We need a wheel-legged rescue excavator for regional fire and rescue services: a digger on four wheeled legs that can step through a collapsed building, take hold of slabs and beams, and move them without bringing the rest down. The crews look after their own machines, so their workshop must be able to strip and grease it with ordinary tools. About 20 a year. It's a premium product: buyers pay for a machine that works every time, but not for specials where a standard unit would do.

It has to lift 1000 kg at 5 m from its slewing centre, in any direction. The grip should tilt at least 35 degrees each way, turn without end, and draw a load straight out of a hole for 800 mm. It must put a front wheel on a ledge 1 m high, climb a 30 degree slope and drive at 8 km/h. For the low loader, keep it under 9 tonnes and within 2.55 m wide with the legs in. The crews' other tools have S50 hitches (50 mm pins, 430 mm apart, 270 mm wide), so it has to take those. Electrics are 24 V, like the rest of the fleet.

One driver sits in it, or drives it from a safe distance when there's gas or the building is still moving. The cab must meet ISO 12117-2 for roll-over, with a lap belt to ISO 6683. Expect dust, mud, wet and knocks, and hoses that catch on everything. The maker is a heavy-plate fabricator. It cuts no gear wheels, and twenty machines a year won't pay for press dies.

**Design reasoning**

I start with the worst wheel load. Eight tonnes of machine and one of payload weigh 88 kN, and on rubble two wheels can carry nearly all of it, so I size each leg for 42 kN. The arm must hold 1000 kg plus about 560 kg of wrist and grapple (an estimate) at full stretch. Both cases are slow and rough, so hydraulics at 280 bar suit them, with a load-holding valve on every leg and arm cylinder.

**Four legs that don't match**

Each leg needs to lift, spread and steer. In front, a hinged block lifts and a 1370 mm beam spreads from it. The long leg gives the step. At 30 degrees up the tyre's underside is at 460 + 1555 sin 30 + 155 cos 30 - 437 = 0.93 m. Pushing the rear legs down by 40 degrees, and the other front leg by about 25, raises the frame another 0.50 m.

I would like the rear legs to be the same, but the front lift cylinders already lie along the frame's top, and a rear pair would need the same space. At the rear the block therefore spreads and the beam lifts, with the cylinder above the beam. The rear leg is shorter and lifts its wheel only 0.28 m with the frame level.

A front leg spread by 45 degrees puts its wheel 1.33 m beside the lift pivot, which gives 56 kN m of twist. A pivot 220 mm wide has its bushes 143 mm apart, and the twist alone loads each with 391 kN, or 70 MPa on 80 x 70 mm. I add a third horn to the frame and a boxed outrigger to the block. The bushes are then 303 mm apart and bear 184 kN, or 33 MPa, about 39 with the wheel's direct load, and the outer one 46 with the cylinder's thrust as well.

The front lift cylinder (110/60) pushes 266 kN on at least 265 mm, so it gives 70 kN m. A straight leg with its wheel straight ahead asks 42 x 1.56 = 66. Steered fully, that wheel stands 0.34 m further forward and asks 42 x 1.90 = 80. Beyond about 20 degrees of steering the force is therefore missed: a larger cylinder, or a steering limit under full load, has to be worked out. The rear one gives 54 kN m on its shortest lever and needs about 45, with the leg spread and its wheel straight ahead.

A drive shaft would need a joint at each of three pivots, so each wheel has a bought hub drive with a 40:1 reducer and a spring-applied brake. At 6 kN m a wheel, the four pull 60 kN; a 30 degree slope asks 8000 x 9.81 x sin 30 = 39 kN.

**An arm that pulls straight**

A fixed stick can draw a beam from a hole only if boom and stick move in step and the elbow has room to swing. I choose a telescopic stick with 900 mm of stroke. Fully out, its two sets of acetal pads are 465 mm apart. The hanging 15.3 kN, 1.78 m beyond the mouth pads, presses about 58 kN on the tail pads and 74 kN on the mouth pads, or 6 MPa. The outer stick's top and bottom are 20 mm plate, sized for 125 kN close beside the sides, which leaves room for shocks and prying.

A boom cylinder underneath would push and could be about 145 mm in bore. It would also hang where rubble and raised wheels are. I put it behind the boom, pulling on a heel, and pay with a 160/70 cylinder. It pulls 455 kN on at least 0.254 m, which is 115 kN m; full load at full reach asks about 90. The stick cylinder gives 212 x 0.309 = 65 kN m at its worst loaded angle, against about 47.

Slewing uses a bought ball ring, a 20:1 gearbox and a braked motor, rated 18 kN m. On a 10 degree side slope the load, wrist and grapple at 5.5 m ask 15.3 x 5.5 x sin 10 = 14.6. The arm's own weight brings that close to the rating, so 10 degrees is about the limit at full reach.

**A wrist that turns without end**

A vane actuator stops short of a full turn, and a spur ring needs its own brake. A worm holds by itself. Friction costs half the torque: 297 N m x 46 x 0.47 = 6.4 kN m at the motor's relief pressure. The bronze wheel comes from a gear cutter, and spring pins join it to the spindle, because the two are drilled apart. Two cylinders tilt the wrist, one pushing while the other pulls: (53 + 36.6) x 0.23 = 20.6 kN m at mid-tilt. Below it is the S50 coupler with wedge locks, and the grapple hangs on that. Each jaw cylinder pushes 87 kN on 148 mm with the jaws shut, so the fingertips, 301 mm from their pivot, close with about 43 kN.

**Plate, and what plate can't do**

At twenty a year nearly everything structural is S355 plate, cut by laser or, where it's thick, by plasma or flame, then welded into boxes and bored in line. Most lugs are 20 mm, so that few thicknesses are stocked. Both slew-ring seats are faced after welding, and the cut leaves a 4 mm lip that centres the race. The jaws are 450 HB wear steel, preheated for welding. The pivot pins are turned 42CrMo4 in bronze or hardened bushes. Each has a flat against a keeper and one bolted cap, so a spanner and a drift are enough to draw it.

The counterweight is sand-cast iron: one pattern and one core give the rounded tail, with 58 mm walls and 1.5 degrees of draft. The hood's top is a formed 4.5 mm polycarbonate shell. At its ends it grows about 2.8 mm more than the steel over 60 K, so it floats on 8 mm elastic beads.

I buy the engine, pumps, valves, cylinders, hub drives, slew ring, seat and glass. The 55.4 kW diesel drives a 139 l/min work pump. At 280 bar that flow would need 65 kW, so the pump is power-limited and full speed holds for one joint at a time. Travel has its own closed loop.

Most of the arm's hoses enter the boom through its floor and leave through its top, and those for the tool cylinder and the wrist pass the stick's pivot on guides. The wheel motors' hoses run inside the frame, then through the rear blocks or under a guard on the front beams. The loops at elbow and wrist and the hoses' ends at the legs stay exposed. Oil and signals cross the slew axis in a rotary joint with a slip ring. The stop button drops pilot pressure, so the valves centre and the brakes close. Cameras, a gas detector, radio and 5G serve the remote driver.

The frame is assembled first, then the legs, the deck with its ring and power pack, the arm, the cab, and last the wrist and grapple. The cab and its floor lift off once four screws, the leads and the heater's hoses are undone, and hatches in the floor reach the valves and the slew drive. A rear door gives the daily checks.

**Against the brief**

- 1000 kg at 5 m: met for the arm's cylinder force, out to 5.5 m, but missed for balance, which isn't proved. The machine's centre of gravity has to be worked out for every reach, slew angle and stance. With the legs fully spread, the nearest tipping line is 1.2 m out, at the rear. At 5 m the load needs 1000 x 3.8 / 8000 = 0.48 m of the machine's own balance inside that line, to be tested on the first one. ISO 10567 allows 75% of the tipping load, so the counterweight must secure a third more, 0.63 m. With pressure sensors on the boom cylinder and the legs' lift cylinders, the controller blocks moves that would tip the machine, on three wheels too, or overload the slewing; the proof of balance has to set its limits.
- Tilt 40 degrees, endless turning, 900 mm straight draw: met, where 35 degrees and 800 mm are asked.
- 1 m ledge: met for wheel height, at 1.43 m with the frame raised. Balance on three wheels, and bringing the low-lifting rear wheels up after, are to be tested.
- 30 degree slope: met for pull; balance on the slope has to be worked out, and tyre grip tested.
- Speed: met, 9.9 km/h against 8.
- Width: met, 2.31 m over the rear tyres, within 2.55.
- Mass: 8.0 t estimated, with 9 as the limit; to be weighed.
- S50 hitch (50 mm pins, 430 mm apart, 270 mm wide), 24 V, driving from the seat: met. Remote driving: the receiver, cameras and radio are on board, and the link is to be tested. I buy a standard radio control with a screen for the cameras for each machine, and losing either the control link or the picture acts like the stop button. Nothing on the machine is explosion-proof, so in flammable gas it has to withdraw. The detector on the roof misses propane, which sinks, so a second must sit low on the frame. This is missed: a place clear of mud and hoses, and the way of its lead to the slip ring, have to be worked out. Either must warn in time, then cut the electrics and the engine's fuel and air well below the explosive limit, since a diesel can run on gas, though that strands the machine. This shutdown is missed: the alarm levels, the valves for fuel and air, and a cut-off at the batteries have to be worked out.
- Ordinary tools: met for drawing and greasing the pins; new bushes have to be pressed in.
- Dust, mud, wet and knocks: to be tested, above all on the exposed hoses. These need burst-proof sleeves, and guards where they lie still. The moving loops leave no room for guards, so each bundle must share one sleeve, with no single hose for rubble to hook. This protection is missed: how the bundles lie and bend in their sleeves has to be worked out.
- ISO 12117-2: the four posts take about 33 kN at the roof, where 27 is asked; to be tested. ISO 6683: belt pull to be tested.
- Cost: not costed.

Some margins are thin, and stay open. With full load on three wheels, plate sections are at about 200 MPa, but I estimate up to 420 at single sharp corners of frame, blocks and rear beams, which is above yield unless the weld fillets ease it. Those corners get strain gauges. Before that they must be rounded or stiffened until the calculated peak lies below yield. This is missed: each corner's radius or rib has to be worked out. The worm wheel's flanks see 500 MPa, and the bronze bears 520, so the relief valve's tolerance and the wheel's wear have to be worked out. At the ends of stroke a rear lift cylinder's valve clears its beam by 4 mm, and a rear tyre clears the beam's end plate by 11. Weld tolerances and the tyre's bulge under load can use these gaps up, so shorter strokes or more room must be found. The antennas reach 3.59 m and must be unscrewed for the low loader; the camera head still stands 3.31 m high.

Not yet in the model that follows; all hold up its release:

- proof of balance, and the values of the tipping limit
- rounded or stiffened corners
- front lift force with the wheel steered
- worm wheel's margin, and gaps at the ends of stroke
- hose sleeves and guards
- low gas detector and gas shutdown

To ask the buyer: may it stay out of flammable gas?

design.py (build123d, millimetres) builds the pieces and their assembly, and ends with product, the parts list, where each made piece names the folder of its shop programs. Its other words: bodies: what moves as one, the first standing still; joins: how the copies of a body hold; joints: a tree, each at 0 in the pose drawn; stops: copies that meet at the end of a range; loops: pins that close a linkage; couples: gears, screws, belts and cables; cables: drawn only; order: each copy with the way it comes from, and how far; show: about six seconds of the product at work; yearly: how many are made in a year; spec: the ratings, loads, sizes and flows of such a product; drives: what moves each axis; tools: tool points with their payload; balances: it walks, flies, swims or balances. Part 1 of 8:

FILE: design.py
"""Wheel-legged rescue excavator with telescopic stick, tilting and turning wrist, and grapple."""

import functools
import math
from collections import defaultdict, namedtuple

from build123d import *


LEFT, RIGHT = -1, 1
SLEW, BOOM_UP, STICK_IN, TOOL_IN, WRIST_ROLL = 32, 44, 36, 3, 24
FRONT_LIFT, FRONT_SPREAD = {LEFT: 22, RIGHT: None}, {LEFT: 41, RIGHT: 43}  # None: the wheel stands on the ground
REAR_SPREAD = {LEFT: 28, RIGHT: 38}

# ---- Materials and finishes
S355, S235, DC01 = "structural steel S355", "mild steel S235", "steel DC01"
WEAR, ALLOY, BRONZE, IRON = "wear steel 450 HB", "alloy steel 42CrMo4", "phosphor bronze", "cast iron"
ORANGE, SLATE, BLACK, GREY = "#e2471c paint", "#343b49 paint", "#17181a paint", "#4a4b4d paint"
CAB_BLACK, PALE, ZINC, RUBBER = "#20242b paint", "#b9bcbd paint", "zinc steel", "black rubber"
STEEL_G_MM3 = 7.85e-3

# ---- Pivots and bolts. Steel bolts are 10.9 or better and go in with threadlocker. Fresh grease drives the dirt out of the bushes; their seals are left off
LEG_PIN, MAIN_PIN, LINK_PIN, SMALL_PIN = 80, 60, 45, 30
PIN_PLAY, PIN_HEAD, PIN_CAP = 0.08, 8, 6
PIN_BOLT = {LEG_PIN: 16, MAIN_PIN: 12, LINK_PIN: 10, SMALL_PIN: 8}
PIN_BOLT_LENGTH = {LEG_PIN: 30, MAIN_PIN: 30, LINK_PIN: 25, SMALL_PIN: 20}
PIN_HEAD_D = {LEG_PIN: 100, MAIN_PIN: 78, LINK_PIN: 62, SMALL_PIN: 42}
PIN_FLAT = {d: d / 2 + 2 for d in PIN_BOLT}  # from the axis; a keeper beside this flat holds the pin against turning
KEEPER, KEEPER_LENGTH, KEEPER_PLAY = 8, 30, 0.3
NIPPLE_THREAD, NIPPLE_SHANK, GREASE_WAY, GREASE_OUTLET, GREASE_REACH = (10, 1, 8), 5.5, 9, 4, 95  # thread: size, pitch and depth
DRY_PINS = {(60, 290), (60, 168), (45, 270), (45, 150), (30, 270)}  # nothing turns on these but a cylinder's end, which has its own nipple
BOSS_D = {LEG_PIN: 110, MAIN_PIN: 100, LINK_PIN: 76}
BUSH_WALL, BUSH_FLANGE, BUSH_PRESS, END_PLAY, LUG_BUSH_WALL = 5, 3, 0.09, 0.5, 5
BUSH_LENGTH = {LEG_PIN: 70, MAIN_PIN: 50, LINK_PIN: 40}
LUG_BORE = {d: d + 2 * LUG_BUSH_WALL for d in (LINK_PIN, SMALL_PIN)}  # for the hardened bush in a lug that a clevis takes
SLEEVE = {LINK_PIN: (55, 50, 12), SMALL_PIN: (38, 30, 15)}  # ISO 4379 form C: outside, length, and its grease groove from one end
EYE_GAP = {MAIN_PIN: 80, LINK_PIN: 60}  # between the bosses that take a cylinder's eye
LUG, CLEVIS = 20, {LINK_PIN: 64, SMALL_PIN: 56}  # lug plate; width over a cylinder's clevis
FORK_GAP = 220  # the leg pivots without a gap of their own, and the stick pivot
FORK = FORK_GAP + 2 * LUG
CLEAR = {3: 3.4, 4: 4.5, 6: 6.6, 8: 9, 10: 11, 12: 13.5, 16: 17.5, 20: 22}  # ISO 273, medium
HEX_HEAD = {6: (10, 4), 8: (13, 5.3), 10: (16, 6.4), 12: (18, 7.5), 16: (24, 10), 20: (30, 12.5)}  # ISO 4017
CAP_HEAD = {3: (5.5, 2.5), 4: (7, 3), 6: (10, 5), 8: (13, 6), 10: (16, 8), 12: (18, 10), 16: (24, 14)}  # ISO 4762: head, key
NUT_HEIGHT = {6: 5.2, 8: 6.8, 10: 8.4, 12: 10.8, 16: 14.8, 20: 18}  # ISO 4032
WIDE_WASHER = (10.5, 30, 2.5)  # ISO 7093, M10
PITCH = {3: 0.5, 4: 0.7, 6: 1, 8: 1.25, 10: 1.5, 12: 1.75, 16: 2, 20: 2.5}
WORK_BAR = 280
FIXTURE_HOLE = 7  # plates too wide for a vise are screwed down through these for boring

X, Y, Z = Vector(1, 0, 0), Vector(0, 1, 0), Vector(0, 0, 1)
CUT = Mode.SUBTRACT
Round = namedtuple("Round", "x y r")  # in an outline: an arc about this centre


# ======================================================================== sketches and features
def polar(radius, degrees, centre=(0, 0)):
    return centre[0] + radius * math.cos(math.radians(degrees)), centre[1] + radius * math.sin(math.radians(degrees))


def circle_of(count, diameter, start=0, centre=(0, 0)):
    return [polar(diameter / 2, start + 360 * k / count, centre) for k in range(count)]


def grid(xs, ys):
    return [(x, y) for x in xs for y in ys]


def sized(places, d):
    return [(*place, d) for place in places]


def rect(x0, x1, y0, y1, r=0):
    return [(x0, y0, r), (x1, y0, r), (x1, y1, r), (x0, y1, r)]


def mirrored(half, about="x"):
    """A whole outline from the half on one side of the x or the y axis."""
    kx, ky = (1, -1) if about == "x" else (-1, 1)
    twin = [Round(c.x * kx, c.y * ky, c.r) if isinstance(c, Round) else (c[0] * kx, c[1] * ky, *c[2:]) for c in half]
    return half + [b for a, b in zip(half[::-1], twin[::-1]) if tuple(a) != tuple(b)]


def contour(corners):
    """A closed wire through corners: (x, y), (x, y, fillet radius) or Round."""
    if sum(a[0] * b[1] - a[1] * b[0] for a, b in zip(corners, corners[1:] + corners[:1])) < 0:
        corners = corners[::-1]
    centres = [Vector(c[0], c[1]) for c in corners]
    radii = [c.r if isinstance(c, Round) else 0 for c in corners]
    count = len(corners)
    ways = []
    for k in range(count):
        step = centres[(k + 1) % count] - centres[k]
        lean = math.asin((radii[k] - radii[(k + 1) % count]) / step.length)
        ways.append(step.normalized().rotate(Axis.Z, math.degrees(lean)))
    arcs = []
    for k, corner in enumerate(corners):
        before, after = ways[k - 1], ways[k]
        turn = math.atan2(before.cross(after).Z, before.dot(after))
        if isinstance(corner, Round):
            arcs.append((centres[k] + before.cross(Z) * corner.r, before, centres[k] + after.cross(Z) * corner.r))
        else:
            back = (corner[2] if len(corner) > 2 else 0) * math.tan(abs(turn) / 2)
            arcs.append((centres[k] - before * back, before, centres[k] + after * back))
    edges = []
    for (start, way, end), (onward, _, _) in zip(arcs, arcs[1:] + arcs[:1]):
        if (end - start).length > 1e-6:
            edges.append(Edge.make_tangent_arc(start, way, end))
        if (onward - end).length > 1e-6:
            edges.append(Edge.make_line(end, onward))
    return Wire(edges)


def ring_wire(x, y, d):
    return Wire(Edge.make_circle(d / 2, Plane(origin=(x, y, 0))))


def sketch(corners, holes=(), windows=()):
    """A flat face. corners: an outline, or a diameter; holes: (x, y, d); windows: outlines."""
    outer = contour(corners) if isinstance(corners, list) else ring_wire(0, 0, corners)
    return Face(outer, [ring_wire(*hole) for hole in holes] + [contour(window) for window in windows])


def fold_line(path, t, r):
    """The section of a sheet, t thick, whose middle follows path; bends have the inner radius r, or the corner's own."""
    points = [Vector(p[0], p[1]) for p in path]
    ways = [(b - a).normalized() for a, b in zip(points, points[1:])]
    sides = []
    for hand in (1, -1):
        row = []
        for k, point in enumerate(points):
            before, after = ways[max(k - 1, 0)], ways[min(k, len(ways) - 1)]
            shifted = point + Z.cross(before + after) * (hand * t / 2 / (1 + before.dot(after)))
            inner = path[k][2] if len(path[k]) > 2 else r
            row.append((shifted.X, shifted.Y, (inner + t * (hand * before.cross(after).Z < 0)) * (0 < k < len(ways))))
        sides.append(row)
    return sides[0] + sides[1][::-1]


def web(corners, t, holes=(), windows=(), y=0, mode=Mode.ADD):
    """Extrudes a side view (x, z), t thick about y."""
    extrude(Plane.XZ.offset(-y + -t / 2) * sketch(corners, holes, windows), t, dir=-Y, mode=mode)


def slab(corners, t, holes=(), windows=(), z=0, mode=Mode.ADD):
    """Extrudes a plan view (x, y), t thick about z."""
    extrude(Plane.XY.offset(z - t / 2) * sketch(corners, holes, windows), t, dir=Z, mode=mode)


def wall(corners, t, holes=(), windows=(), x=0, mode=Mode.ADD):
    """Extrudes an end view (y, z), t thick about x."""
    extrude(Plane.YZ.offset(x - t / 2) * sketch(corners, holes, windows), t, dir=X, mode=mode)


def block(x0, x1, y0, y1, z0, z1, r=0, mode=Mode.ADD):
    """A block whose upright edges have the radius r."""
    slab(rect(x0, x1, y0, y1, r), z1 - z0, z=(z0 + z1) / 2, mode=mode)


def round_bar(start, end, d, mode=Mode.ADD):
    way = Vector(end) - Vector(start)
    extrude(Plane(start, z_dir=way) * sketch(d), way.length, dir=way, mode=mode)


def drill(starts, way, d):
    """Holes of diameter d from each start along way, which is as long as they are deep."""
    extrude([Plane(start, z_dir=way) * sketch(d) for start in starts], Vector(way).length, dir=way, mode=CUT)


def turned(profile, at=Plane.XY, mode=Mode.ADD):
    """Revolves a profile (radius, height) about the z axis of at."""
    revolve(at * (Plane.XZ * sketch(profile)), Axis(at.origin, at.z_dir), mode=mode)


def tap_holes(starts, way, d):
    """Blind threads as deep as way is long, with the tap drill three pitches deeper."""
    drill(starts, way, d)
    drill(starts, Vector(way).normalized() * (Vector(way).length + 3 * PITCH[d]), tap_drill(d))


def tap_drill(d):
    return round(d - PITCH[d] + 0.01, 1)


def box_section(w, h, t, r):
    return sketch(rect(-w / 2, w / 2, -h / 2, h / 2, r), windows=[rect(t - w / 2, w / 2 - t, t - h / 2, h / 2 - t, max(r - t, 0))])


def sawn_box(w, h, t, length, start=0, end=0):
    """A hollow section along z from 0, w along x; start and end are mitres, in degrees, that rise toward +x."""
    rise = [w * math.tan(math.radians(mitre)) for mitre in (start, end)]
    with BuildPart() as p:
        extrude(Pos(0, 0, -w) * box_section(w, h, t, 2 * t), length + 2 * w, dir=Z)
        web([(-w, -rise[0]), (w, rise[0]), (w, length + rise[1]), (-w, length - rise[1])], 2 * h, mode=Mode.INTERSECT)
    return p.part


def round_section(d, t):
    """A tube's section; a rod's where t is 0."""
    return sketch(d, holes=[(0, 0, d - 2 * t)] * (t > 0))


def sawn_round(d, t, length, end=0):
    rise = d * math.tan(math.radians(end))
    with BuildPart() as p:
        extrude(round_section(d, t), length + d, dir=Z)
        web([(-d, 0), (d, 0), (d, length + rise), (-d, length - rise)], 2 * d, mode=Mode.INTERSECT)
    return p.part


def bent_tube(path, r, d, t, square=False):
    """A tube or rod along path (x, z), bent to r on its centre line."""
    start = Vector(xz(path[0]))
    with BuildPart() as p:
        with BuildLine(Plane.XZ) as line:
            FilletPolyline(*path, radius=r)
        sweep(Plane(start, Y, Vector(xz(path[1])) - start) * (box_section(d, d, t, 2 * t) if square else round_section(d, t)), line.wire())
    return p.part


def hexagon(across_flats, centre=(0, 0)):
    return circle_of(6, across_flats / math.cos(math.pi / 6), centre=centre)


def gear_outline(module, teeth, shift=0.0, backlash=0.0, tip=1.0, root=1.25):
    """Involute teeth of 20 degrees, the first centred on +x; tip and root in modules."""
    pitch_r, pressure = module * teeth / 2, math.radians(20)
    base_r, tip_r, root_r = pitch_r * math.cos(pressure), pitch_r + (tip + shift) * module, pitch_r - (root - shift) * module

    def half_tooth(r):
        roll = math.acos(min(base_r / r, 1))
        width = module * (math.pi / 2 + 2 * shift * math.tan(pressure)) - backlash
        return math.degrees(width / 2 / pitch_r + math.tan(pressure) - pressure - math.tan(roll) + roll)

    foot_r = root_r + 0.3 * module
    radii, foot = [foot_r, (foot_r + tip_r) / 2, tip_r], half_tooth(foot_r) + math.degrees(0.12 * module / root_r)
    edges = []
    for k in range(teeth):
        middle = 360 * k / teeth
        rising = [polar(r, middle - half_tooth(r)) for r in radii]
        falling = [polar(r, middle + half_tooth(r)) for r in radii[::-1]]
        gap = [falling[-1], polar(root_r, middle + foot), polar(root_r, middle + 360 / teeth - foot), polar(foot_r, middle + 360 / teeth - half_tooth(foot_r))]
        edges += [Edge.make_three_point_arc(*rising), Edge.make_line(rising[-1], falling[0]), Edge.make_three_point_arc(*falling), *(Edge.make_line(a, b) for a, b in zip(gap, gap[1:]))]
    return Face(Wire(edges))


# ======================================================================== parts list and assembly plan
PIECES, PLACES, BODIES = {}, defaultdict(list), defaultdict(list)
JOINS, JOINTS, LOOPS, STOPS, COUPLES, DRIVES, CABLES = [], [], [], [], [], [], []


def listed(make, entry):
    PIECES[make.__name__[5:].replace("_", " ").capitalize()] = entry
    return functools.cache(make)


def made(material, finish, **more):
    """Enters a piece that the shop makes in the parts list."""
    return lambda make: listed(make, {"folder": make.__name__[5:], "material": material, "finish": finish, **more})


def bought(name, finish=ZINC, kg=None, **more):
    """Enters a bought piece in the parts list."""
    weight = {"grams": round(kg * 1000)} if kg else {}
    return lambda make: listed(make, {"bought": name, "finish": finish, **weight, **more})


def tapped(d, starts, way):
    """The tapped holes of a bought unit."""
    return [{"male": False, "d": d, "pitch": PITCH[d], "from": list(s), "to": list(Vector(s) + way)} for s in starts]


def facing(point, way):
    """A place whose z axis points along way."""
    return Plane(point, z_dir=way).location


def flipped(hand):
    """Turns a level plate over for the other side of the machine."""
    return Rot(90 - 90 * hand, 0, 0)


def xz(point, y=0):
    return point[0], y, point[1]


def side_pair(kit, piece, y, **joins):
    return [kit.put(piece, Pos(0, hand * y, 0), hand * Y, **joins) for hand in (-1, 1)]


def copies(name, shape):
    return [place * shape for place in PLACES[name]]


class Kit:
    """Pieces that are put together aside, in the coordinates of the body that they move with."""

    def __init__(self, name, frame, body=None, family="Arm"):
        self.name, self.frame, self.body, self.family, self.steps = name, frame, body or name, family, []

    def at(self, *point):
        return [round(v, 3) for v in (self.frame * Pos(*point)).position]

    def way(self, direction):
        return [round(v, 6) for v in (self.frame * Pos(Vector(direction).normalized())).position - self.frame.position]

    def copy(self, piece, place=Location()):
        PLACES[piece].append(self.frame * place)
        name = f"{piece}-{len(PLACES[piece])}"
        BODIES[self.body].append(name)
        return name

    def step(self, names, way, travel=300, **how):
        self.steps.append({"put": names, "from": self.way(way), "travel": travel, **how})

    def put(self, piece, place=Location(), way=Z, travel=300, **joins):
        """One copy, brought from way; joins: weld, press or glue = the copies that it is joined to."""
        name = self.copy(piece, place)
        self.step([name], way, travel)
        JOINS.extend([name, other, how] for how, others in joins.items() for other in ([others] if isinstance(others, str) else others))
        return name

    def take(self, other, way=Z, travel=600, **how):
        """Fits a finished kit."""
        self.steps.append({"group": other.name, "steps": other.steps})
        self.step(["@" + other.name], way, travel, **how)

    def path(self, names, *moves, **how):
        """A way in of several moves, listed from the place outward."""
        self.steps.append({"put": names, "path": [[round(v * Vector(move).length, 3) for v in self.way(move)] for move in moves], **how})

    def screws(self, piece, points, way, travel=70, onward=None):
        """Bolts, screws or nuts that bear at points and are driven from way; onward gives each one's further moves to the outside."""
        names = [self.copy(piece, facing(point, way)) for point in points]
        if onward is None:
            return self.step(names, way, travel)
        for name, point in zip(names, points):
            self.path([name], way * travel, *onward(Vector(point)))

    def aside(self, name, place=Location()):
        """A kit of its own on the same body."""
        return Kit(name, self.frame * place, self.body, self.family)

    def seen_from(self, place):
        """The same kit in other coordinates."""
        kit = self.aside(self.name, place)
        kit.steps = self.steps
        return kit

    def seen_as(self, other):
        """The same kit, for pieces that move with another body."""
        kit = other.aside(self.name)
        kit.steps = self.steps
        return kit

    def bolt_down(self, piece, place, feet, foot_t, bolt, travel=500):
        """A unit that stands on its z = 0, and a bolt through each foot."""
        here = self.seen_from(place)
        name = here.put(piece, travel=travel)
        here.screws(bolt, [(*foot, foot_t) for foot in feet], Z, 45)
        return name

    def stand_offs(self, thread, length, points, way, weld, family=None):
        return [self.put(f"{family or self.family} stand off m{thread}x{length}", facing(point, way), way, 60, weld=weld) for point in points]

    def pivot_tube(self, d, gap, centre, way, weld, family=None):
        return self.put(f"{family or self.family} pivot tube {d}x{tube_length(gap)}", facing(centre, way), way, gap + 20, weld=weld)

    def bushes(self, tube, d, gap, centre, way):
        for end in (way, -way):
            self.put(f"Bush {d}x{BUSH_LENGTH[d]}", facing(Vector(centre) + end * (tube_length(gap) / 2), end), end, 70, press=tube)

    def lug_bush(self, d, centre, way, lug):
        self.put(f"Lug bush {d}", facing(centre, way), way, LUG + 10, press=lug)

    def bosses(self, d, outer, x, z, plates):
        """A boss through each of two sides (-y, +y), for a cylinder's eye between them."""
        length = (outer - EYE_GAP[d]) // 2
        return [self.put(f"{self.family} boss {d}x{length}", facing(Vector(x, 0, z) + side * (EYE_GAP[d] / 2), side), side, length + 20, weld=plate) for side, plate in zip((-Y, Y), plates)]

    def pin(self, holder, d, length, centre, way, seat=None, flat=X, onward=(), head_onward=(), plain=False):
        """A headed pin from way, with a cap and bolt at its far end. The flat of its head faces a keeper, which is welded to the holder's piece seat unless the holder has its own. plain: without a grease way."""
        head, tail = (Plane(Vector(centre) + side * (length / 2), flat, side).location for side in (way, -way))
        fitter, bolt = self.seen_as(holder), PIN_BOLT_LENGTH[d]
        if seat:
            welding = holder.aside("keeper")
            welding.put("Arm keeper" if holder.family == "Arm" else "Chassis keeper", head * Pos(PIN_FLAT[d] + KEEPER_PLAY + KEEPER / 2, KEEPER_LENGTH / 2, KEEPER / 2) * Rot(90, 0, 0), way, 20, weld=seat)
            holder.steps.insert(1 + next(k for k, step in enumerate(holder.steps) if seat in step.get("put", ())), *welding.steps)
        pin = holder.copy(f"{'Plain pin' if plain else 'Pin'} {d}x{length:g}", head)
        fitter.path([pin], way * (length + 5), *head_onward) if head_onward else fitter.step([pin], way, length + 5)
        for piece, place, travel in ((f"Pin cap {d}", tail, PIN_CAP + 2), (f"Bolt m{PIN_BOLT[d]}x{bolt}", tail * Pos(0, 0, PIN_CAP), bolt + 2)):
            name = holder.copy(piece, place)
            fitter.path([name], -way * travel, *onward) if onward else fitter.step([name], -way, travel + 10)
        if not plain and (d, length) not in DRY_PINS:
            fitter.step([holder.copy("Grease nipple", head * Pos(0, 0, PIN_HEAD))], way, 10)


def tube_length(gap):
    return round(gap - 2 * (BUSH_FLANGE + END_PLAY))


def hinge(name, on, moves, axis, span=None, at=(0, 0, 0), **more):
    """A hinge about an axis through at, both in the coordinates of what moves."""
    JOINTS.append({"name": name, "type": "hinge", "on": on.body, "moves": moves.body, "at": moves.at(*at), "axis": moves.way(axis), **({"range": list(span)} if span else {}), **more})


def slide(name, on, moves, axis, span, **more):
    JOINTS.append({"name": name, "type": "slide", "on": on.body, "moves": moves.body, "at": moves.at(0, 0, 0), "axis": moves.way(axis), "range": list(span), **more})


def drive(joint, by, rated, peak, speed):
    """Only the slew and the wheels have disc brakes; a cylinder's load-holding valve and the wrist's self-locking worm count as brakes"""
    DRIVES.append({"joint": joint, "by": list(by), "rated": round(rated), "peak": round(peak), "speed": speed, "brake": True})


def cable(d, *stations, finish=RUBBER):
    """A hose or cable through stations: (kit, point) or (kit, point, direction)."""
    points = [Vector(kit.at(*point)) for kit, point, *_ in stations]
    through = []
    for k, (kit, _, *way) in enumerate(stations):
        chord = (points[k] - points[k - 1]).normalized() if k else Vector()
        chord += (points[k + 1] - points[k]).normalized() if k + 1 < len(points) else Vector()
        through.append([kit.body, list(points[k]), kit.way(way[0]) if way else [round(v, 4) for v in chord.normalized()]])
    CABLES.append({"d": d, "finish": finish, "through": through})


# ======================================================================== standard parts and pivots, all along z
def hex_bolt(d, length):
    flats, height = HEX_HEAD[d]
    with BuildPart() as bolt:
        slab(hexagon(flats), height, z=height / 2)
        turned([(0, 0), (d / 2, 0), (d / 2, 0.6 - length), (d / 2 - 0.6, -length), (0, -length)])
    return bolt.part


def cap_screw(d, length):
    head, key = CAP_HEAD[d]
    with BuildPart() as screw:
        turned([(0, d), (head / 2 - d / 10, d), (head / 2, 0.9 * d), (head / 2, 0), (d / 2, 0), (d / 2, 0.4 - length), (d / 2 - 0.4, -length), (0, -length)])
        slab(hexagon(key), 1.1 * d, z=d, mode=CUT)
    return screw.part


def hex_nut(d):
    with BuildPart() as nut:
        slab(hexagon(HEX_HEAD[d][0]), NUT_HEIGHT[d], holes=[(0, 0, d)], z=NUT_HEIGHT[d] / 2)
    return nut.part


def pin_thread(d):
    """Thread, its depth and the drilled depth in a pin's tail."""
    return PIN_BOLT[d], 2 * PIN_BOLT[d] + 3, 2 * PIN_BOLT[d] + 9


def pin_profile(d, length):
    r, head = (d - PIN_PLAY) / 2, PIN_HEAD_D[d] / 2
    return [(0, -length), (r - 1, -length), (r, 2 - length), (r, -2.5), (r - 0.5, -2.5), (r - 0.5, 0), (head, 0), (head, PIN_HEAD - 1.5), (head - 1.5, PIN_HEAD), (0, PIN_HEAD)]


def grease_depth(length):
    """From under a pin's head to its cross hole, which opens into the bush or into the room between two bushes."""
    return min(length / 2 - 6, GREASE_REACH)


def headed_pin(d, length, plain=False):
    thread, deep, drilled = pin_thread(d)
    with BuildPart() as pin:
        turned(pin_profile(d, length))
        block(PIN_FLAT[d], d, -d, d, 0, PIN_HEAD, mode=CUT)
        drill([(0, 0, -length)], Z * deep, thread)
        drill([(0, 0, -length)], Z * drilled, tap_drill(thread))
        if not plain and (d, length) not in DRY_PINS:
            drill([(0, 0, PIN_HEAD)], -Z * NIPPLE_THREAD[2], NIPPLE_THREAD[0])
            drill([(0, 0, PIN_HEAD)], -Z * (PIN_HEAD + grease_depth(length) + 3), GREASE_WAY)
            drill([(0, 0, -grease_depth(length))], X * d, GREASE_OUTLET)
    return pin.part


def pin_cap(d):
    with BuildPart() as cap:
        slab(PIN_HEAD_D[d], PIN_CAP, holes=[(0, 0, CLEAR[PIN_BOLT[d]])], z=PIN_CAP / 2)
        block(PIN_FLAT[d], d, -d, d, 0, PIN_CAP, mode=CUT)
    return cap.part


def keeper():
    with BuildPart() as part:
        block(-KEEPER / 2, KEEPER / 2, -KEEPER / 2, KEEPER / 2, 0, KEEPER_LENGTH)
    return part.part


@bought("grease nipple DIN 71412 A M10 x 1", ZINC, 0.008, threads=[{"male": True, "d": NIPPLE_THREAD[0], "pitch": NIPPLE_THREAD[1], "from": [0, 0, 0], "to": [0, 0, -NIPPLE_SHANK]}])
def make_grease_nipple():
    r = NIPPLE_THREAD[0] / 2
    with BuildPart() as p:
        slab(hexagon(11), 4, z=2)
        turned([(0, -NIPPLE_SHANK), (r, -NIPPLE_SHANK), (r, 0), (3.5, 4), (2.2, 6.5), (3.25, 8.5), (2.2, 10.5), (0, 10.5)])
    return p.part


def dowel(d, length):
    """A slotted spring pin, as it sits in its hole."""
    r, bore, (chamfer, lead) = d / 2, d / 2 - DOWEL_WALL, DOWEL_LEAD
    with BuildPart() as part:
        turned([(bore, 0), (r - chamfer, 0), (r, lead), (r, length - lead), (r - chamfer, length), (bore, length)])
        block(0, d, -DOWEL_SLOT / 2, DOWEL_SLOT / 2, 0, length, mode=CUT)
    return part.part


def lug_bush(d):
    """About its middle, as wide as the lug."""
    r, seat = d / 2, (LUG_BORE[d] + 0.04) / 2
    with BuildPart() as part:
        turned(mirrored([(r, LUG / 2 - 0.5), (r + 0.5, LUG / 2), (seat - 0.5, LUG / 2), (seat, LUG / 2 - 1.5)]))
    return part.part


def sleeve(d):
    """A groove round the outside takes the grease from the nipple, and a hole passes it to a groove in the bore."""
    outside, length, groove = SLEEVE[d]
    r, seat = d / 2, (outside + 0.04) / 2
    with BuildPart() as part:
        turned([(r, 0.5), (r + 0.5, 0), (seat - 0.5, 0), (seat, 1.5), (seat, length - 1.5), (seat - 0.5, length), (r + 0.5, length), (r, length - 0.5)])
        for face in (r, seat):
            turned(rect(face - 1, face + 1, groove - 2.5, groove + 2.5), mode=CUT)
        drill([(0, 0, groove)], X * outside, GREASE_OUTLET)
    return part.part


def bush(d, length):
    """Flanged bush; the flange, above z = 0, is the thrust face. Its bore closes in to d when it is pressed home."""
    r, seat, flange = (d + BUSH_PRESS) / 2, d / 2 + BUSH_WALL + BUSH_PRESS / 2, d / 2 + BUSH_WALL + 8
    with BuildPart() as part:
        turned([(r, -length), (seat - 0.7, -length), (seat, 2 - length), (seat, 0), (flange, 0), (flange, BUSH_FLANGE), (r + 1, BUSH_FLANGE), (r, BUSH_FLANGE - 1)])
    return part.part


def pivot_tube(d, length):
    """Welded through a link; a bush is pressed into each end."""
    r, seat, end, floor = BOSS_D[d] / 2, d / 2 + BUSH_WALL, length / 2, length / 2 - BUSH_LENGTH[d] - 3
    with BuildPart() as tube:
        turned(mirrored([(seat - 2.5, floor), (seat, floor), (seat, end - 1), (seat + 1, end), (r - 1, end), (r, end - 1)]))
    return tube.part


def boss(d, length, seat=None):
    r, bore = BOSS_D[d] / 2, (seat or d) / 2
    with BuildPart() as part:
        turned([(bore, 0), (r - 1, 0), (r, 1), (r, length - 1), (r - 1, length), (bore + 1, length), (bore, length - 1)])
    return part.part


def stand_off(thread, length):
    """Welded on at z = 0, tapped through."""
    r = thread + 3
    with BuildPart() as part:
        turned([(thread / 2, 0), (r, 0), (r, length - 1), (r - 1, length), (thread / 2, length)])
    return part.part


# ======================================================================== cylinders: double acting, with load-holding valve and stroke sensor
class Ram(namedtuple("Ram", "name bore rod closed stroke pin clevis throat push_bar base_pin", defaults=(False, 12, WORK_BAR, None))):
    """A cylinder's sizes; closed is between the pins. Each end is a spherical eye, or a clevis with its throat behind the eye. A port relief valve holds the piston side to push_bar."""

    radius = property(lambda s: s.bore / 2 + max(6, round(s.bore / 12)))
    eye = property(lambda s: s.pin + 2)
    base = property(lambda s: s._replace(pin=s.base_pin or s.pin))
    floor = property(lambda s: s.base.eye + s.throat + 22)
    nose = property(lambda s: s.closed - s.eye - s.throat - 20)
    piston = property(lambda s: round(s.bore * 0.45))
    push = property(lambda s: s.push_bar / 10 * math.pi / 4 * s.bore**2)
    pull = property(lambda s: WORK_BAR / 10 * math.pi / 4 * (s.bore**2 - s.rod**2))

    def label(self):
        relief = f", piston side relieved at {self.push_bar} bar" * (self.push_bar < WORK_BAR)
        sensors = ", stroke sensor and pressure sensors" if "Boom" in self.name or "lift" in self.name else " and stroke sensor"  # the pressures tell the controller how near the machine is to tipping
        return f"hydraulic cylinder {self.bore}/{self.rod} x {self.stroke}, {WORK_BAR} bar{relief}, with load-holding valve{sensors}"

    def barrel_kg(self):
        return STEEL_G_MM3 * math.pi * (self.radius**2 * (self.nose - self.eye / 2) - self.bore**2 / 4 * (self.stroke + self.piston)) / 1000 + 2

    def rod_kg(self):
        return STEEL_G_MM3 * math.pi / 4 * (self.rod**2 * (self.closed - self.floor) + self.bore**2 * self.piston + 12 * self.pin**2 * 40 / 4) / 1000


def ram_end(ram, way):
    """An eye or clevis about the y axis, with its shank toward way along x. A clevis has a keeper on each cheek."""
    width, reach = CLEVIS[ram.pin] if ram.clevis else EYE_GAP[ram.pin] - 2 * END_PLAY, ram.eye + ram.throat + 14
    half = ram.eye - 6 if ram.clevis else min(ram.eye * 0.75, ram.radius - 4)
    web([Round(0, 0, ram.eye), (way * reach, -half + 4), (way * reach, half - 4)], width, holes=[(0, 0, ram.pin)])
    if ram.clevis:
        flat = PIN_FLAT[ram.pin] + KEEPER_PLAY
        web(rect(way * flat, way * (flat + KEEPER), -KEEPER_LENGTH / 2, KEEPER_LENGTH / 2), width + 2 * PIN_CAP)
        web(rect(-ram.eye - ram.throat, ram.eye + ram.throat, -60, 60), LUG + 2 * END_PLAY, mode=CUT)


def ram_barrel(ram, port=1):
    """From the base pin along +x; the valve block lies toward port along z."""
    r, bore, gland = ram.radius, ram.bore / 2, ram.floor + ram.piston + ram.stroke
    with BuildPart() as barrel:
        ram_end(ram.base, 1)
        turned([(0, ram.floor - 20), (r - 6, ram.floor - 20), (r, ram.floor - 12), (r, ram.nose - 30), (r + 3, ram.nose - 28), (r + 3, ram.nose - 3), (r, ram.nose),
                (ram.rod / 2 + 0.1, ram.nose), (ram.rod / 2 + 0.1, gland), (bore, gland), (bore, ram.floor), (0, ram.floor)], Plane.YZ)
        web(rect(ram.floor + 15, ram.floor + 85, *sorted((port * (bore + 1), port * (r + 26)))), 44)
        web(rect(ram.floor + 85, gland, *sorted((port * (bore + 1), port * (r + 12)))), 14)  # oil line to the rod side
    return barrel.part


def ram_rod(ram):
    """From the rod's pin along -x."""
    back, bore = ram.floor - ram.closed, ram.bore / 2 - 0.1
    with BuildPart() as rod:
        ram_end(ram, -1)
        turned([(0, back), (bore, back), (bore, back + ram.piston), (ram.rod / 2, back + ram.piston), (ram.rod / 2, -ram.eye - ram.throat - 4), (0, -ram.eye - ram.throat - 4)], Plane.YZ)
    return rod.part


Fitted = namedtuple("Fitted", "ram barrel rod names length")


def cylinder(kit, name, ram, base, base_at, tip, tip_at, axis, way, travel=400):
    """Lays a cylinder between two kits, with its pins' axis along axis (in the coordinates of base), brought from way (in its own)."""
    start, end, across = Vector(base.at(*base_at)), Vector(tip.at(*tip_at)), Vector(base.way(axis))
    along, length = (end - start).normalized(), (end - start).length
    barrel = Kit(f"{name} barrel", Plane(start, x_dir=along, z_dir=along.cross(across)).location)
    rod = Kit(f"{name} rod", barrel.frame * Pos(length, 0, 0))
    names = [barrel.copy(f"{ram.name} barrel"), rod.copy(f"{ram.name} rod")]
    kit.steps.append({"put": names, "from": barrel.way(way), "travel": travel})
    hinge(f"{name} cylinder", base, barrel, Y)
    span = (round(ram.closed - length, 2), round(ram.closed + ram.stroke - length, 2))
    slide(f"{name} stroke", barrel, rod, X, span)
    LOOPS.append({"between": [rod.body, tip.body], "at": rod.at(0, 0, 0), "axis": rod.way(Y)})
    return Fitted(ram, barrel, rod, names, length)


def clevis_pins(kit, fitted, way=Y, onward=(), base_onward=()):
    d = fitted.ram.pin
    kit.pin(fitted.barrel, d, CLEVIS[d], (0, 0, 0), way, onward=base_onward)
    kit.pin(fitted.rod, d, CLEVIS[d], (0, 0, 0), way, flat=-X, onward=onward)


def ram_drive(joint, ram, fitted, moves, speed, pulls=False):
    """The drive of a hinge by a cylinder: peak at full pressure on its lever as it stands, rated at four fifths of that; pulls: the rod side bears the load."""
    lever = (Vector(moves.at(0, 0, 0)) - Vector(fitted.barrel.at(0, 0, 0))).dot(Vector(fitted.barrel.way(Z)))
    peak = (ram.pull if pulls else ram.push) * abs(lever) / 1000
    drive(joint, fitted.names, 0.8 * peak, peak, speed)


# ======================================================================== valve driver modules: one each for legs, travel, upper body and wrist
BOARD, BOARD_T, BOARD_R, BOARD_SCREWS = (110, 80), 1.6, 2, grid((-50, 50), (-35, 35))
MODULE, MODULE_WALL, MODULE_FLOOR, MODULE_LEDGE, MODULE_R, MODULE_FOOT = (140, 110, 52), 10, 4, 11, 7, 20  # 39 above the board, for the upright plugs and the bend of their wires
MODULE_FEET, MODULE_FOOT_T, LID_T, LID_SCREWS = grid((-80, 80), (-30, 30)), 6, 3, grid((-64, 64), (-49, 49))
MODULE_GLANDS, MODULE_GLAND_Z, GLAND_THREAD, GLAND_LENGTH = (-40, 40), 32, (20, 1.5), 24
BOARD_THREAD, SEAL_CORD, SEAL_GROOVE, SEAL_LAND = (3, 7.5), 2, (2.5, 1.5), 3.25  # the lid squeezes the cord by a quarter


def seal_line(out=0):
    x, y = (side / 2 - MODULE_WALL + SEAL_LAND + out for side in MODULE[:2])
    return rect(-x, x, -y, y, MODULE_R + SEAL_LAND + out)


@made("aluminium 6061-T6", "anodised aluminium")
def make_module_housing():
    x, y, z = MODULE[0] / 2, MODULE[1] / 2, MODULE[2]
    with BuildPart() as p:
        block(-x - MODULE_FOOT, x + MODULE_FOOT, -y, y, 0, MODULE_FOOT_T)
        block(-x, x, -y, y, MODULE_FOOT_T, z)
        block(MODULE_WALL - x, x - MODULE_WALL, MODULE_WALL - y, y - MODULE_WALL, MODULE_LEDGE, z, MODULE_R, CUT)
        block(-BOARD[0] / 2 + 10, BOARD[0] / 2 - 10, MODULE_WALL - y, y - MODULE_WALL, MODULE_FLOOR, MODULE_LEDGE, MODULE_R, CUT)
        drill([(*foot, 0) for foot in MODULE_FEET], Z * MODULE_FOOT_T, CLEAR[6])
        slab(seal_line(SEAL_GROOVE[0] / 2), 2 * SEAL_GROOVE[1], windows=[seal_line(-SEAL_GROOVE[0] / 2)], z=z, mode=CUT)
        tap_holes([(*screw, MODULE_LEDGE) for screw in BOARD_SCREWS], -Z * BOARD_THREAD[1], BOARD_THREAD[0])
        tap_holes([(*screw, z) for screw in LID_SCREWS], -Z * 10, 4)
        drill([(gland, -y, MODULE_GLAND_Z) for gland in MODULE_GLANDS], Y * (MODULE_WALL + 1), GLAND_THREAD[0])
    return p.part


@made("aluminium 5052-H32", "anodised aluminium")
def make_module_lid():
    with BuildPart() as p:
        slab(rect(-MODULE[0] / 2, MODULE[0] / 2, -MODULE[1] / 2, MODULE[1] / 2, 2), LID_T, holes=sized(LID_SCREWS, CLEAR[4]))
    return p.part


@bought("O-ring 132 x 2, NBR 70", RUBBER, material="rubber NBR")
def make_module_seal():
    line = contour(seal_line())
    with BuildPart() as p:
        sweep(Plane(line @ 0, z_dir=line % 0) * sketch(SEAL_CORD), line)
    return p.part


@made("FR4", "green plastic")
def make_driver_board():
    with BuildPart() as p:
        slab(rect(-BOARD[0] / 2, BOARD[0] / 2, -BOARD[1] / 2, BOARD[1] / 2, BOARD_R), BOARD_T, holes=sized(BOARD_SCREWS, 3.2), z=BOARD_T / 2)
    return p.part


@bought("cable gland M20 x 1.5, IP68, for 8 to 13 mm cable", "black plastic", 0.016, material="PA6", threads=[{"male": True, "d": GLAND_THREAD[0], "pitch": GLAND_THREAD[1], "from": [0, 0, 0], "to": [0, 0, -9]}])
def make_module_gland():
    r = GLAND_THREAD[0] / 2
    with BuildPart() as p:
        slab(hexagon(24), 5, z=2.5)
        turned([(0, -9), (r, -9), (r, 5), (11.5, 5), (11.5, GLAND_LENGTH - 5), (9, GLAND_LENGTH), (0, GLAND_LENGTH)])
        drill([(0, 0, -9)], Z * (GLAND_LENGTH + 9), 13.2)
    return p.part


def driver_module(kit, name, place):
    module = kit.aside(name, place)
    module.put("Module housing")
    module.bolt_down("Driver board", Pos(0, 0, MODULE_LEDGE), BOARD_SCREWS, BOARD_T, "Screw m3x8", 100)
    module.screws("Module gland", [(gland, -MODULE[1] / 2, MODULE_GLAND_Z) for gland in MODULE_GLANDS], -Y)
    module.put("Module seal", Pos(0, 0, MODULE[2] - SEAL_GROOVE[1] + SEAL_CORD / 2), travel=40)
    module.bolt_down("Module lid", Pos(0, 0, MODULE[2] + LID_T / 2), LID_SCREWS, LID_T / 2, "Screw m4x10", 100)
    kit.steps += [{"group": name, "steps": module.steps}, {"put": ["@" + name], "from": module.way(Z), "travel": 400}]
    kit.seen_from(place).screws("Screw m6x12", [(*foot, MODULE_FOOT_T) for foot in MODULE_FEET], Z, 45)
    return module


def feet_at(place, feet):
    """Where a unit's feet stand, in plan."""
    return [tuple(round(v, 3) for v in (place * Pos(*foot)).position)[:2] for foot in feet]


def valve_bank(sections, feet):
    """Sectional valve along y on two feet: solenoids toward both x, work ports on top."""
    pitch, length = 36, 36 * sections + 80
    with BuildPart() as p:
        slab(rect(-60, 60, -length / 2 - 28, length / 2 + 28, 6), 12, holes=sized(feet, CLEAR[10]), z=6)
        block(-62, 62, -length / 2, length / 2, 12, 100, 5)
        for k in range(sections):
            y = (k - (sections - 1) / 2) * pitch
            round_bar((-108, y, 50), (108, y, 50), 32)
            for x in (-30, 30):
                slab(hexagon(24, (x, y)), 20, z=110)
    return p.part


# ======================================================================== centre frame, in the machine's coordinates
FRAME_LOW, FRAME_PLATE, FRAME_WALL, BRACKET_T = 340, 20, 20, 15
FRAME_HIGH, FRAME_MID = FRAME_LOW + FORK, FRAME_LOW + FORK / 2
FRAME_FRONT, FRAME_BROW, FRAME_NOSE, FRAME_BACK, FRAME_HALF = -300, -340, -390, 695, 560
GIRDERS = (350, 530)  # y of the inner and the outer wall
FRONT_PIVOT, FRONT_Y, FRONT_RAM_BASE = (-480, 460), 440, (358, 705)
# A spread front leg puts 42 kN at 1.33 m beside its lift pivot. The pivot reaches inboard to a third horn, so that its bushes lie 303 apart and bear 39 MPa
LIFT_GAP, LIFT_CHEEK, HORN_R = 380, 25, 75
LIFT_INBOARD = LIFT_GAP - FORK_GAP
HORN_Y, FRONT_WINDOW = GIRDERS[0] - LIFT_INBOARD, (25, 135, 10, 85)  # the hoses' windows: from the middle, and from the frame's middle height
REAR_PIVOT = (640, 430)
LUG_REACH, SPREAD_LUG_R, SMALL_LUG_R = 95, 48, 35
REAR_SPREAD_BASE = (160, GIRDERS[0] - FRAME_WALL / 2 - LUG_REACH)
BELLY, BELLY_T = (-250, 270, 290), 10  # the opening: front, back, half width
BELLY_BOLTS = grid((BELLY[0] + 40, 10, BELLY[1] - 40), (-BELLY[2] - 22, BELLY[2] + 22))
CHASSIS_VALVE, CHASSIS_VALVE_FEET = Pos(-130, 0, FRAME_LOW), grid((-40, 40), (-270, 270))
TRAVEL_VALVE, TRAVEL_VALVE_FEET, TRAVEL_SECTIONS = Pos(185, 0, FRAME_LOW), grid((-40, 40), (-112, 112)), (-66, -22, 22, 66)
CHASSIS_MODULES = {"leg module": Pos(72, -228, FRAME_LOW) * Rot(0, 0, 180), "travel module": Pos(72, 228, FRAME_LOW)}
SWIVEL_D, SWIVEL_BOLTS = 160, circle_of(4, 210, 45)
PEDESTAL_D, PEDESTAL_WALL, PEDESTAL_PAD_T = 610, 25, 25  # with pad and gussets, the wall sees under 60 MPa at its foot from the rated load's 98 kN m
PEDESTAL_LOW, GUSSET_ANGLES, GUSSET_T, GUSSET_TOE = FRAME_HIGH + PEDESTAL_PAD_T, range(45, 360, 90), 40, (455, 15)
RING_MODULE, RING_TEETH, PINION_TEETH, RING_SHIFT = 8, 78, 14, 0.3
PINION_OFFSET, PINION_ANGLE = RING_MODULE * (RING_TEETH - PINION_TEETH) / 2, -90
INNER_BOLTS, OUTER_BOLTS = circle_of(24, 690, 7.5 - SLEW - PINION_ANGLE), circle_of(24, 800, 7.5)  # the inner ones straddle the pedestal's gussets
RACE_D, RING_D, RACE_HEIGHT, OUTER_HEIGHT, RING_HEIGHT, DECK_LOW = 740, 850, 60, 64, 70, 910
SEAT_PLATE, DECK_RING_PLATE, SEAT_LIP, SEAT_PLAY = 40, 30, 4, 0.2  # both of the ring's seats are faced after welding, and leave a lip that centres the race
SEAT_T, DECK_RING_T = SEAT_PLATE - SEAT_LIP, DECK_RING_PLATE - SEAT_LIP
RING_TOP = DECK_LOW - DECK_RING_T
RING_SEAT = RING_TOP - RING_HEIGHT
SEAT_RING, SEAT_FACE, SEAT_SCREWS = (550, 748), (596, RACE_D + SEAT_PLAY), circle_of(8, 572)  # inner and outer diameters; where it is screwed down for facing
DECK_RING, DECK_RING_FACE, DECK_RING_SCREWS = (690, 880), (736, RING_D + SEAT_PLAY), circle_of(8, 712)
COVER, COVER_Y, COVER_BOLTS = (-295, 315, 606, 836), 556, [(-255, 632), (275, 632)]
STEP, STEP_Z, STEP_OFF = (-340, 578), (405, 505), 53
STEP_BOLTS = grid((STEP[0] + 22, STEP[1] - 22), (STEP_Z[0] + 20, STEP_Z[1] - 25))
TREAD_BOLTS = grid((sum(STEP) / 2 - 130, sum(STEP) / 2 + 130), [460])
KEEPER_BOLTS = [(PIN_FLAT[LINK_PIN] + 18, y) for y in (-25, 25)]  # of a bolted keeper, from the pin's axis, with the flat toward +x
FRAME_PLAN = mirrored([(FRAME_BROW, HORN_Y - FRAME_WALL / 2, 20), (FRAME_NOSE, HORN_Y - FRAME_WALL / 2), (FRAME_NOSE, 540), (FRAME_FRONT, 540), (FRAME_FRONT + 10, FRAME_HALF), Round(*REAR_PIVOT, 130), (FRAME_BACK + 10, 200, 60)])
SPREAD_TUBES = [(REAR_PIVOT[0], side * REAR_PIVOT[1], BOSS_D[MAIN_PIN]) for side in (LEFT, RIGHT)]
REAR_BLOCK_GAP = FORK + 20


@made(S355, SLATE)
def make_frame_bottom():
    with BuildPart() as p:
        slab(FRAME_PLAN, FRAME_PLATE, holes=SPREAD_TUBES + sized(BELLY_BOLTS, 12), windows=[rect(BELLY[0], BELLY[1], -BELLY[2], BELLY[2], 30)])
    return p.part


@made(S355, SLATE)
def make_frame_top():
    with BuildPart() as p:
        slab(FRAME_PLAN, FRAME_PLATE, holes=SPREAD_TUBES + [(0, 0, SWIVEL_D + 4)] + sized(SWIVEL_BOLTS, 12) + sized(circle_of(4, 410), 120) + sized(grid([470], (-230, 230)), 110))
    return p.part


def girder(holes, back=FRAME_BACK):
    low, high = FRAME_LOW + FRAME_PLATE, FRAME_HIGH - FRAME_PLATE
    with BuildPart() as p:
        web([Round(*FRONT_PIVOT, HORN_R), (FRAME_NOSE, low), (back, low), (back, high), (FRAME_NOSE, high)], FRAME_WALL, holes=[(*FRONT_PIVOT, BOSS_D[LEG_PIN]), *holes])
    return p.part


@made(S355, SLATE)
def make_frame_side():
    return girder(sized(STEP_BOLTS, 10))


@made(S355, SLATE)
def make_frame_girder():
    return girder([])


@made(S355, SLATE)
def make_frame_horn():
    return girder([], FRAME_FRONT + FRAME_WALL / 2)


@made(S355, SLATE)
def make_frame_front():  # stands under the pedestal's front
    y, (near, far, low, high) = GIRDERS[0] - FRAME_WALL / 2, FRONT_WINDOW
    with BuildPart() as p:
        wall(rect(-y, y, -FORK_GAP / 2, FORK_GAP / 2), FRAME_WALL, windows=[rect(near, far, low, high, 25), rect(-far, -near, low, high, 25)])
    return p.part


@made(S355, SLATE)
def make_pedestal_pad():
    """Reaches over both girders and the front wall, and is welded round its edge and its bore."""
    half = GIRDERS[0] + FRAME_WALL / 2
    with BuildPart() as p:
        slab(rect(FRAME_BROW, half, -half, half, 12), PEDESTAL_PAD_T, holes=[(0, 0, PEDESTAL_D - 3 * PEDESTAL_WALL)])
    return p.part


@made(S355, SLATE)
def make_slew_pedestal():
    return sawn_round(PEDESTAL_D, PEDESTAL_WALL, RING_SEAT - SEAT_T - PEDESTAL_LOW)


@made(S355, SLATE)
def make_pedestal_gusset():
    """From the tube and the ring's seat down to a girder."""
    root, high, (toe, nose) = PEDESTAL_D / 2, RING_SEAT - SEAT_T, GUSSET_TOE
    with BuildPart() as p:
        web([(root, PEDESTAL_LOW), (toe, PEDESTAL_LOW), (toe, PEDESTAL_LOW + nose), (SEAT_RING[1] / 2 - 4, high), (root, high)], GUSSET_T)
    return p.part

def seat_blank(ring, t, holes, screws):
    with BuildPart() as p:
        slab(ring[1], t, holes=[(0, 0, ring[0]), *holes, *sized(screws, FIXTURE_HOLE)], z=t / 2)
    return p.part


def faced_seat(blank, face, t):
    """Stands on z = 0, with its face at t."""
    with BuildPart() as p:
        add(blank)
        turned(rect(face[0] / 2, face[1] / 2, t, t + SEAT_LIP), mode=CUT)
    return p.part


def ring_seat_blank():
    return seat_blank(SEAT_RING, SEAT_PLATE, sized(INNER_BOLTS, CLEAR[16]), SEAT_SCREWS)


@made(S355, SLATE)
def make_ring_seat():
    return faced_seat(ring_seat_blank(), SEAT_FACE, SEAT_T)


@made(S355, SLATE)
def make_lift_cylinder_lug():
    x, z = FRONT_RAM_BASE
    with BuildPart() as p:
        web([(x - 52, FRAME_HIGH), (x + 150, FRAME_HIGH), Round(x, z, 52)], LUG, holes=[(x, z, LINK_PIN), *((x + across, z - out, 8) for out, across in KEEPER_BOLTS)])
    return p.part


@made(S355, SLATE)
def make_keeper_plate():
    flat = PIN_FLAT[LINK_PIN] + KEEPER_PLAY
    with BuildPart() as p:
        slab(rect(flat, flat + 32, -38, 38, 4), KEEPER, holes=sized(KEEPER_BOLTS, CLEAR[8]), z=KEEPER / 2)
    return p.part


@made(S355, SLATE)
def make_clevis_lug():
    """Its root lies along x; the pin stands toward +y."""
    with BuildPart() as p:
        slab([(-56, 38, 40), (-85, 0), (85, 0), (56, 38, 40), Round(0, LUG_REACH, SPREAD_LUG_R)], LUG, holes=[(0, LUG_REACH, LUG_BORE[LINK_PIN])])
    return p.part


@made(S235, SLATE)
def make_cover_rail():
    with BuildPart() as p:
        web(rect(COVER[0] + 15, COVER[1] - 15, FRAME_HIGH, FRAME_HIGH + 55), 10, holes=sized(COVER_BOLTS, 10))
    return p.part


@made(S235, SLATE)
def make_lift_cylinder_cover():
    """About its middle, for either side; the outer face is toward +y."""
    x0, x1, z0, z1 = COVER
    with BuildPart() as p:
        wall(fold_line([(2, z0), (2, z1 - 2), (-110, z1 - 2)], 4, 6), x1 - x0)
        drill([(x - (x0 + x1) / 2, -1, z) for x, z in COVER_BOLTS], Y * 6, CLEAR[10])
    return p.part


@made(S235, SLATE)
def make_step():
    """About its middle; the tread stands toward +y, with a toothed upper edge."""
    half, (z0, z1) = (STEP[1] - STEP[0]) / 2, STEP_Z
    with BuildPart() as p:
        slab(fold_line([(-half, 3), (62 - half, 3), (122 - half, STEP_OFF), (half - 122, STEP_OFF), (half - 62, 3), (half, 3)], 6, 10), z1 - z0, z=(z0 + z1) / 2)
        drill([(x - sum(STEP) / 2, -1, z) for x, z in STEP_BOLTS], Y * 8, CLEAR[10])
        drill([(x - sum(STEP) / 2, STEP_OFF - 4, z) for x, z in TREAD_BOLTS], Y * 8, CLEAR[8])
        drill([(48 * k, STEP_OFF - 5, z1 + 8) for k in range(-6, 7)], Y * 10, 40)
    return p.part


@made(S235, SLATE)
def make_belly_plate():
    with BuildPart() as p:
        slab(rect(BELLY[0] - 30, BELLY[1] + 30, -BELLY[2] - 45, BELLY[2] + 45, 20), BELLY_T,
             holes=[*sized(BELLY_BOLTS, CLEAR[12]), *sized(feet_at(CHASSIS_VALVE, CHASSIS_VALVE_FEET) + feet_at(TRAVEL_VALVE, TRAVEL_VALVE_FEET), 10),
                    *(hole for place in CHASSIS_MODULES.values() for hole in sized(feet_at(place, MODULE_FEET), 6))])
    return p.part


@bought("load-sensing valve bank, 12 sections, 24 V 0.8 A coils, 280 bar, with port relief valves", GREY, 38)
def make_chassis_valve():
    return valve_bank(12, CHASSIS_VALVE_FEET)


@bought("travel valve 420 bar, 160 l/min: flow divider, a proportional section and a brake release for each wheel, two-speed shift, a drain gallery for the brakes and the motors' cases, 24 V 0.8 A coils", GREY, 19)
def make_travel_valve():
    with BuildPart() as p:
        slab(rect(-60, 60, -125, 125, 6), 12, holes=sized(TRAVEL_VALVE_FEET, CLEAR[10]), z=6)
        block(-48, 48, -96, 96, 12, 85, 5)
        for y in TRAVEL_SECTIONS:
            round_bar((-78, y, 45), (78, y, 45), 32)
            for x in (-22, 22):
                slab(hexagon(27, (x, y)), 15, z=92.5)
    return p.part


ROTARY_JOINT = "rotary joint, 8 oil passages 400 bar, with 12-way slip ring 24 V 30 A and absolute encoder"


@bought(ROTARY_JOINT, GREY, 30)
def make_rotary_joint_body():
    with BuildPart() as p:
        turned([(0, -110), (SWIVEL_D / 2, -110), (SWIVEL_D / 2, 0), (122, 0), (122, 16), (SWIVEL_D / 2, 16), (SWIVEL_D / 2, 220), (50, 220), (50, -70), (62, -70), (62, -90), (0, -90)])
        drill([(*bolt, 0) for bolt in SWIVEL_BOLTS], Z * 16, CLEAR[12])
    return p.part


@bought(ROTARY_JOINT, "steel", 24)
def make_rotary_joint_spindle():
    with BuildPart() as p:
        turned([(0, -89.8), (61, -89.8), (61, -70.2), (49.9, -70.2), (49.9, 220.2), (70, 220.2), (70, 450), (45, 450), (45, 560), (0, 560)])
        for hand in (-1, 1):
            block(-80, 80, *sorted((hand * 60, hand * 80)), 320, 451, mode=CUT)
    return p.part


SLEW_RING = f"four-point ball slew ring {RING_D} x {RING_HEIGHT}, inner teeth module {RING_MODULE} x {RING_TEETH}, hardened, with lip seals"


@bought(SLEW_RING, "blackened steel", 50, threads=tapped(16, [(*bolt, 0) for bolt in INNER_BOLTS], Z * 36))
def make_slew_inner_race():
    with BuildPart() as p:
        turned([(290, 0), (RACE_D / 2, 0), (RACE_D / 2, 27), (RACE_D / 2 + 8, 35), (RACE_D / 2, 43), (RACE_D / 2, RACE_HEIGHT), (290, RACE_HEIGHT)])
        extrude(gear_outline(RING_MODULE, RING_TEETH, RING_SHIFT, -0.6, tip=1.25, root=0.9), RACE_HEIGHT, dir=Z, mode=CUT)
        drill([(*bolt, 0) for bolt in INNER_BOLTS], Z * 36, 16)
    return p.part


@bought(SLEW_RING, BLACK, 58)
def make_slew_outer_race():
    r, top = RACE_D / 2 + 0.1, RING_HEIGHT
    with BuildPart() as p:
        turned([(r, top - OUTER_HEIGHT), (RING_D / 2, top - OUTER_HEIGHT), (RING_D / 2, top), (r, top), (r, 43), (r + 8, 35), (r, 27)])
        drill([(*bolt, 0) for bolt in OUTER_BOLTS], Z * top, CLEAR[16])
    return p.part


machine = frame = Kit("frame", Location(), family="Chassis")
bottom = frame.put("Frame bottom", Pos(0, 0, FRAME_LOW + FRAME_PLATE / 2))
girders = {side: frame.put("Frame girder", Pos(0, side * GIRDERS[0], 0), weld=bottom) for side in (LEFT, RIGHT)}
spread_lugs = {side: frame.put("Clevis lug", Pos(REAR_SPREAD_BASE[0], side * (GIRDERS[0] - FRAME_WALL / 2), FRAME_MID) * flipped(-side), weld=girders[side]) for side in (LEFT, RIGHT)}
ends = [frame.put("Frame front", Pos(FRAME_FRONT + 20, 0, FRAME_MID), weld=[bottom, *girders.values()]), frame.put("Front block web", Pos(FRAME_BACK - 20, 0, FRAME_MID) * Rot(90, 0, 0), weld=bottom)]
walls = {side: frame.put("Frame side", Pos(0, side * GIRDERS[1], 0), weld=bottom) for side in (LEFT, RIGHT)}
horns = {side: frame.put("Frame horn", Pos(0, side * HORN_Y, 0), weld=[bottom, ends[0]]) for side in (LEFT, RIGHT)}
top = frame.put("Frame top", Pos(0, 0, FRAME_HIGH - FRAME_PLATE / 2), weld=[*walls.values(), *girders.values(), *horns.values(), *ends])
pad = frame.put("Pedestal pad", Pos(0, 0, FRAME_HIGH + PEDESTAL_PAD_T / 2), weld=top)
pedestal = frame.put("Slew pedestal", Pos(0, 0, PEDESTAL_LOW), weld=pad)
RING_TURN = Rot(0, 0, SLEW + PINION_ANGLE)
gussets = [frame.put("Pedestal gusset", Rot(0, 0, angle), weld=[pad, pedestal]) for angle in GUSSET_ANGLES]
frame.put("Ring seat", Pos(0, 0, RING_SEAT - SEAT_T) * RING_TURN, weld=[pedestal, *gussets])
tubes = []
for side in (LEFT, RIGHT):
    for hand in (-1, 1):
        frame.put("Lift cylinder lug", Pos(0, side * FRONT_Y + hand * (EYE_GAP[LINK_PIN] + LUG) / 2, 0), weld=top)
    frame.stand_offs(8, STEP_OFF - 3, [xz(bolt, side * (GIRDERS[1] + FRAME_WALL / 2)) for bolt in TREAD_BOLTS], side * Y, walls[side], "Cab")
    frame.put("Cover rail", Pos(0, side * (COVER_Y - 5), 0), weld=top)
    for d, gap, centre, way, plates in ((LEG_PIN, LIFT_GAP, xz(FRONT_PIVOT, side * (FRONT_Y - LIFT_INBOARD / 2)), side * Y, [walls[side], girders[side], horns[side]]),
                                        (MAIN_PIN, REAR_BLOCK_GAP, (REAR_PIVOT[0], side * REAR_PIVOT[1], FRAME_MID), Z, [top, bottom])):
        tubes.append((frame.pivot_tube(d, gap, centre, way, plates), d, gap, centre, way))
for tube in tubes:
    frame.bushes(*tube)
for side, lug in spread_lugs.items():
    frame.lug_bush(LINK_PIN, (REAR_SPREAD_BASE[0], side * REAR_SPREAD_BASE[1], FRAME_MID), -Z, lug)
rotary_joint = [frame.copy("Rotary joint body", Pos(0, 0, FRAME_HIGH))]
deck = Kit("deck", Rot(0, 0, SLEW), family="Chassis")
rotary_joint.append(deck.copy("Rotary joint spindle", Pos(0, 0, FRAME_HIGH)))
frame.step(rotary_joint, Z, 600)
frame.screws("Screw m12x35", [(*bolt, FRAME_HIGH + 16) for bolt in SWIVEL_BOLTS], Z, 300)

# ======================================================================== wheels: z along the axle, outward
HUB_OFFSET, CARRIER_FACE = 360, 250  # from the kingpin to the wheel's middle, and to the hub drive's flange
WHEEL_BOLTS, HUB_BOLTS = circle_of(9, 250, 90), [polar(110, a) for a in (-35, 0, 35, 145, 180, 215)]
MOTOR_D, HUB_NOSE_D, DISC_T, HUB_RATIO = 170, 200, 10, 40
Tyre = namedtuple("Tyre", "d width bead rim_width lugs lug_depth lug_width sweep")
FRONT_TYRE, REAR_TYRE = Tyre(875, 400, 394, 330, 26, 22, 34, 190), Tyre(730, 270, 380, 220, 18, 22, 46, 105)
HUB_DRIVE = f"planetary wheel drive {HUB_RATIO}:1, 7.5 kNm, two-speed piston motor 35/14 cm3 400 bar, spring-applied wet disc brake, speed pickup"
FLANGE_Z = CARRIER_FACE - HUB_OFFSET
HUB_BEARINGS = (-78, -26)


def tyre(size):
    """Carcass with two staggered rows of slanted lugs."""
    r, half, bead, seat, wide = size.d / 2, size.width / 2, size.bead / 2, size.rim_width / 2, size.lug_width / 2
    crown, waist = r - size.lug_depth, (bead + r) / 2
    shoulder = crown - 0.22 * half
    spine = [(-size.sweep / 2, -12), (0.12 * size.sweep, half / 2), (size.sweep / 2, half + 5)]
    lugs = []
    for k in range(2 * size.lugs):
        out, row = X.rotate(Axis.Z, 180 * k / size.lugs + 1), (-1) ** k
        with BuildPart() as lug:
            turned(mirrored([(r, 0.25 * half), (r - 0.08 * half, 0.78 * half), (r - 0.2 * half, 0.95 * half), (shoulder - 8, 0.98 * half), (shoulder - 14, 0.8 * half), (crown - 12, 0.25 * half)]), Plane((0, 0, 0), -out, Z))
            extrude(Plane((0, 0, 0), Z.cross(out), out) * sketch([(y + wide, row * z) for y, z in spine] + [(y - wide, row * z) for y, z in spine[::-1]]), r + 1, dir=out, mode=Mode.INTERSECT)
        lugs.append(lug.part)
    with BuildPart() as p:
        turned(mirrored([(crown, 0.3 * half), (crown - 0.07 * half, 0.72 * half), (shoulder, 0.9 * half), (waist - 5, half + 3, 50), (bead + 26, seat + 8), (bead + 26, seat), (bead, seat), (bead, seat - 22),
                         (waist - 5, half - 24), (shoulder - 16, 0.7 * half), (crown - 24, 0.25 * half)]))
        add(lugs)
    return p.part
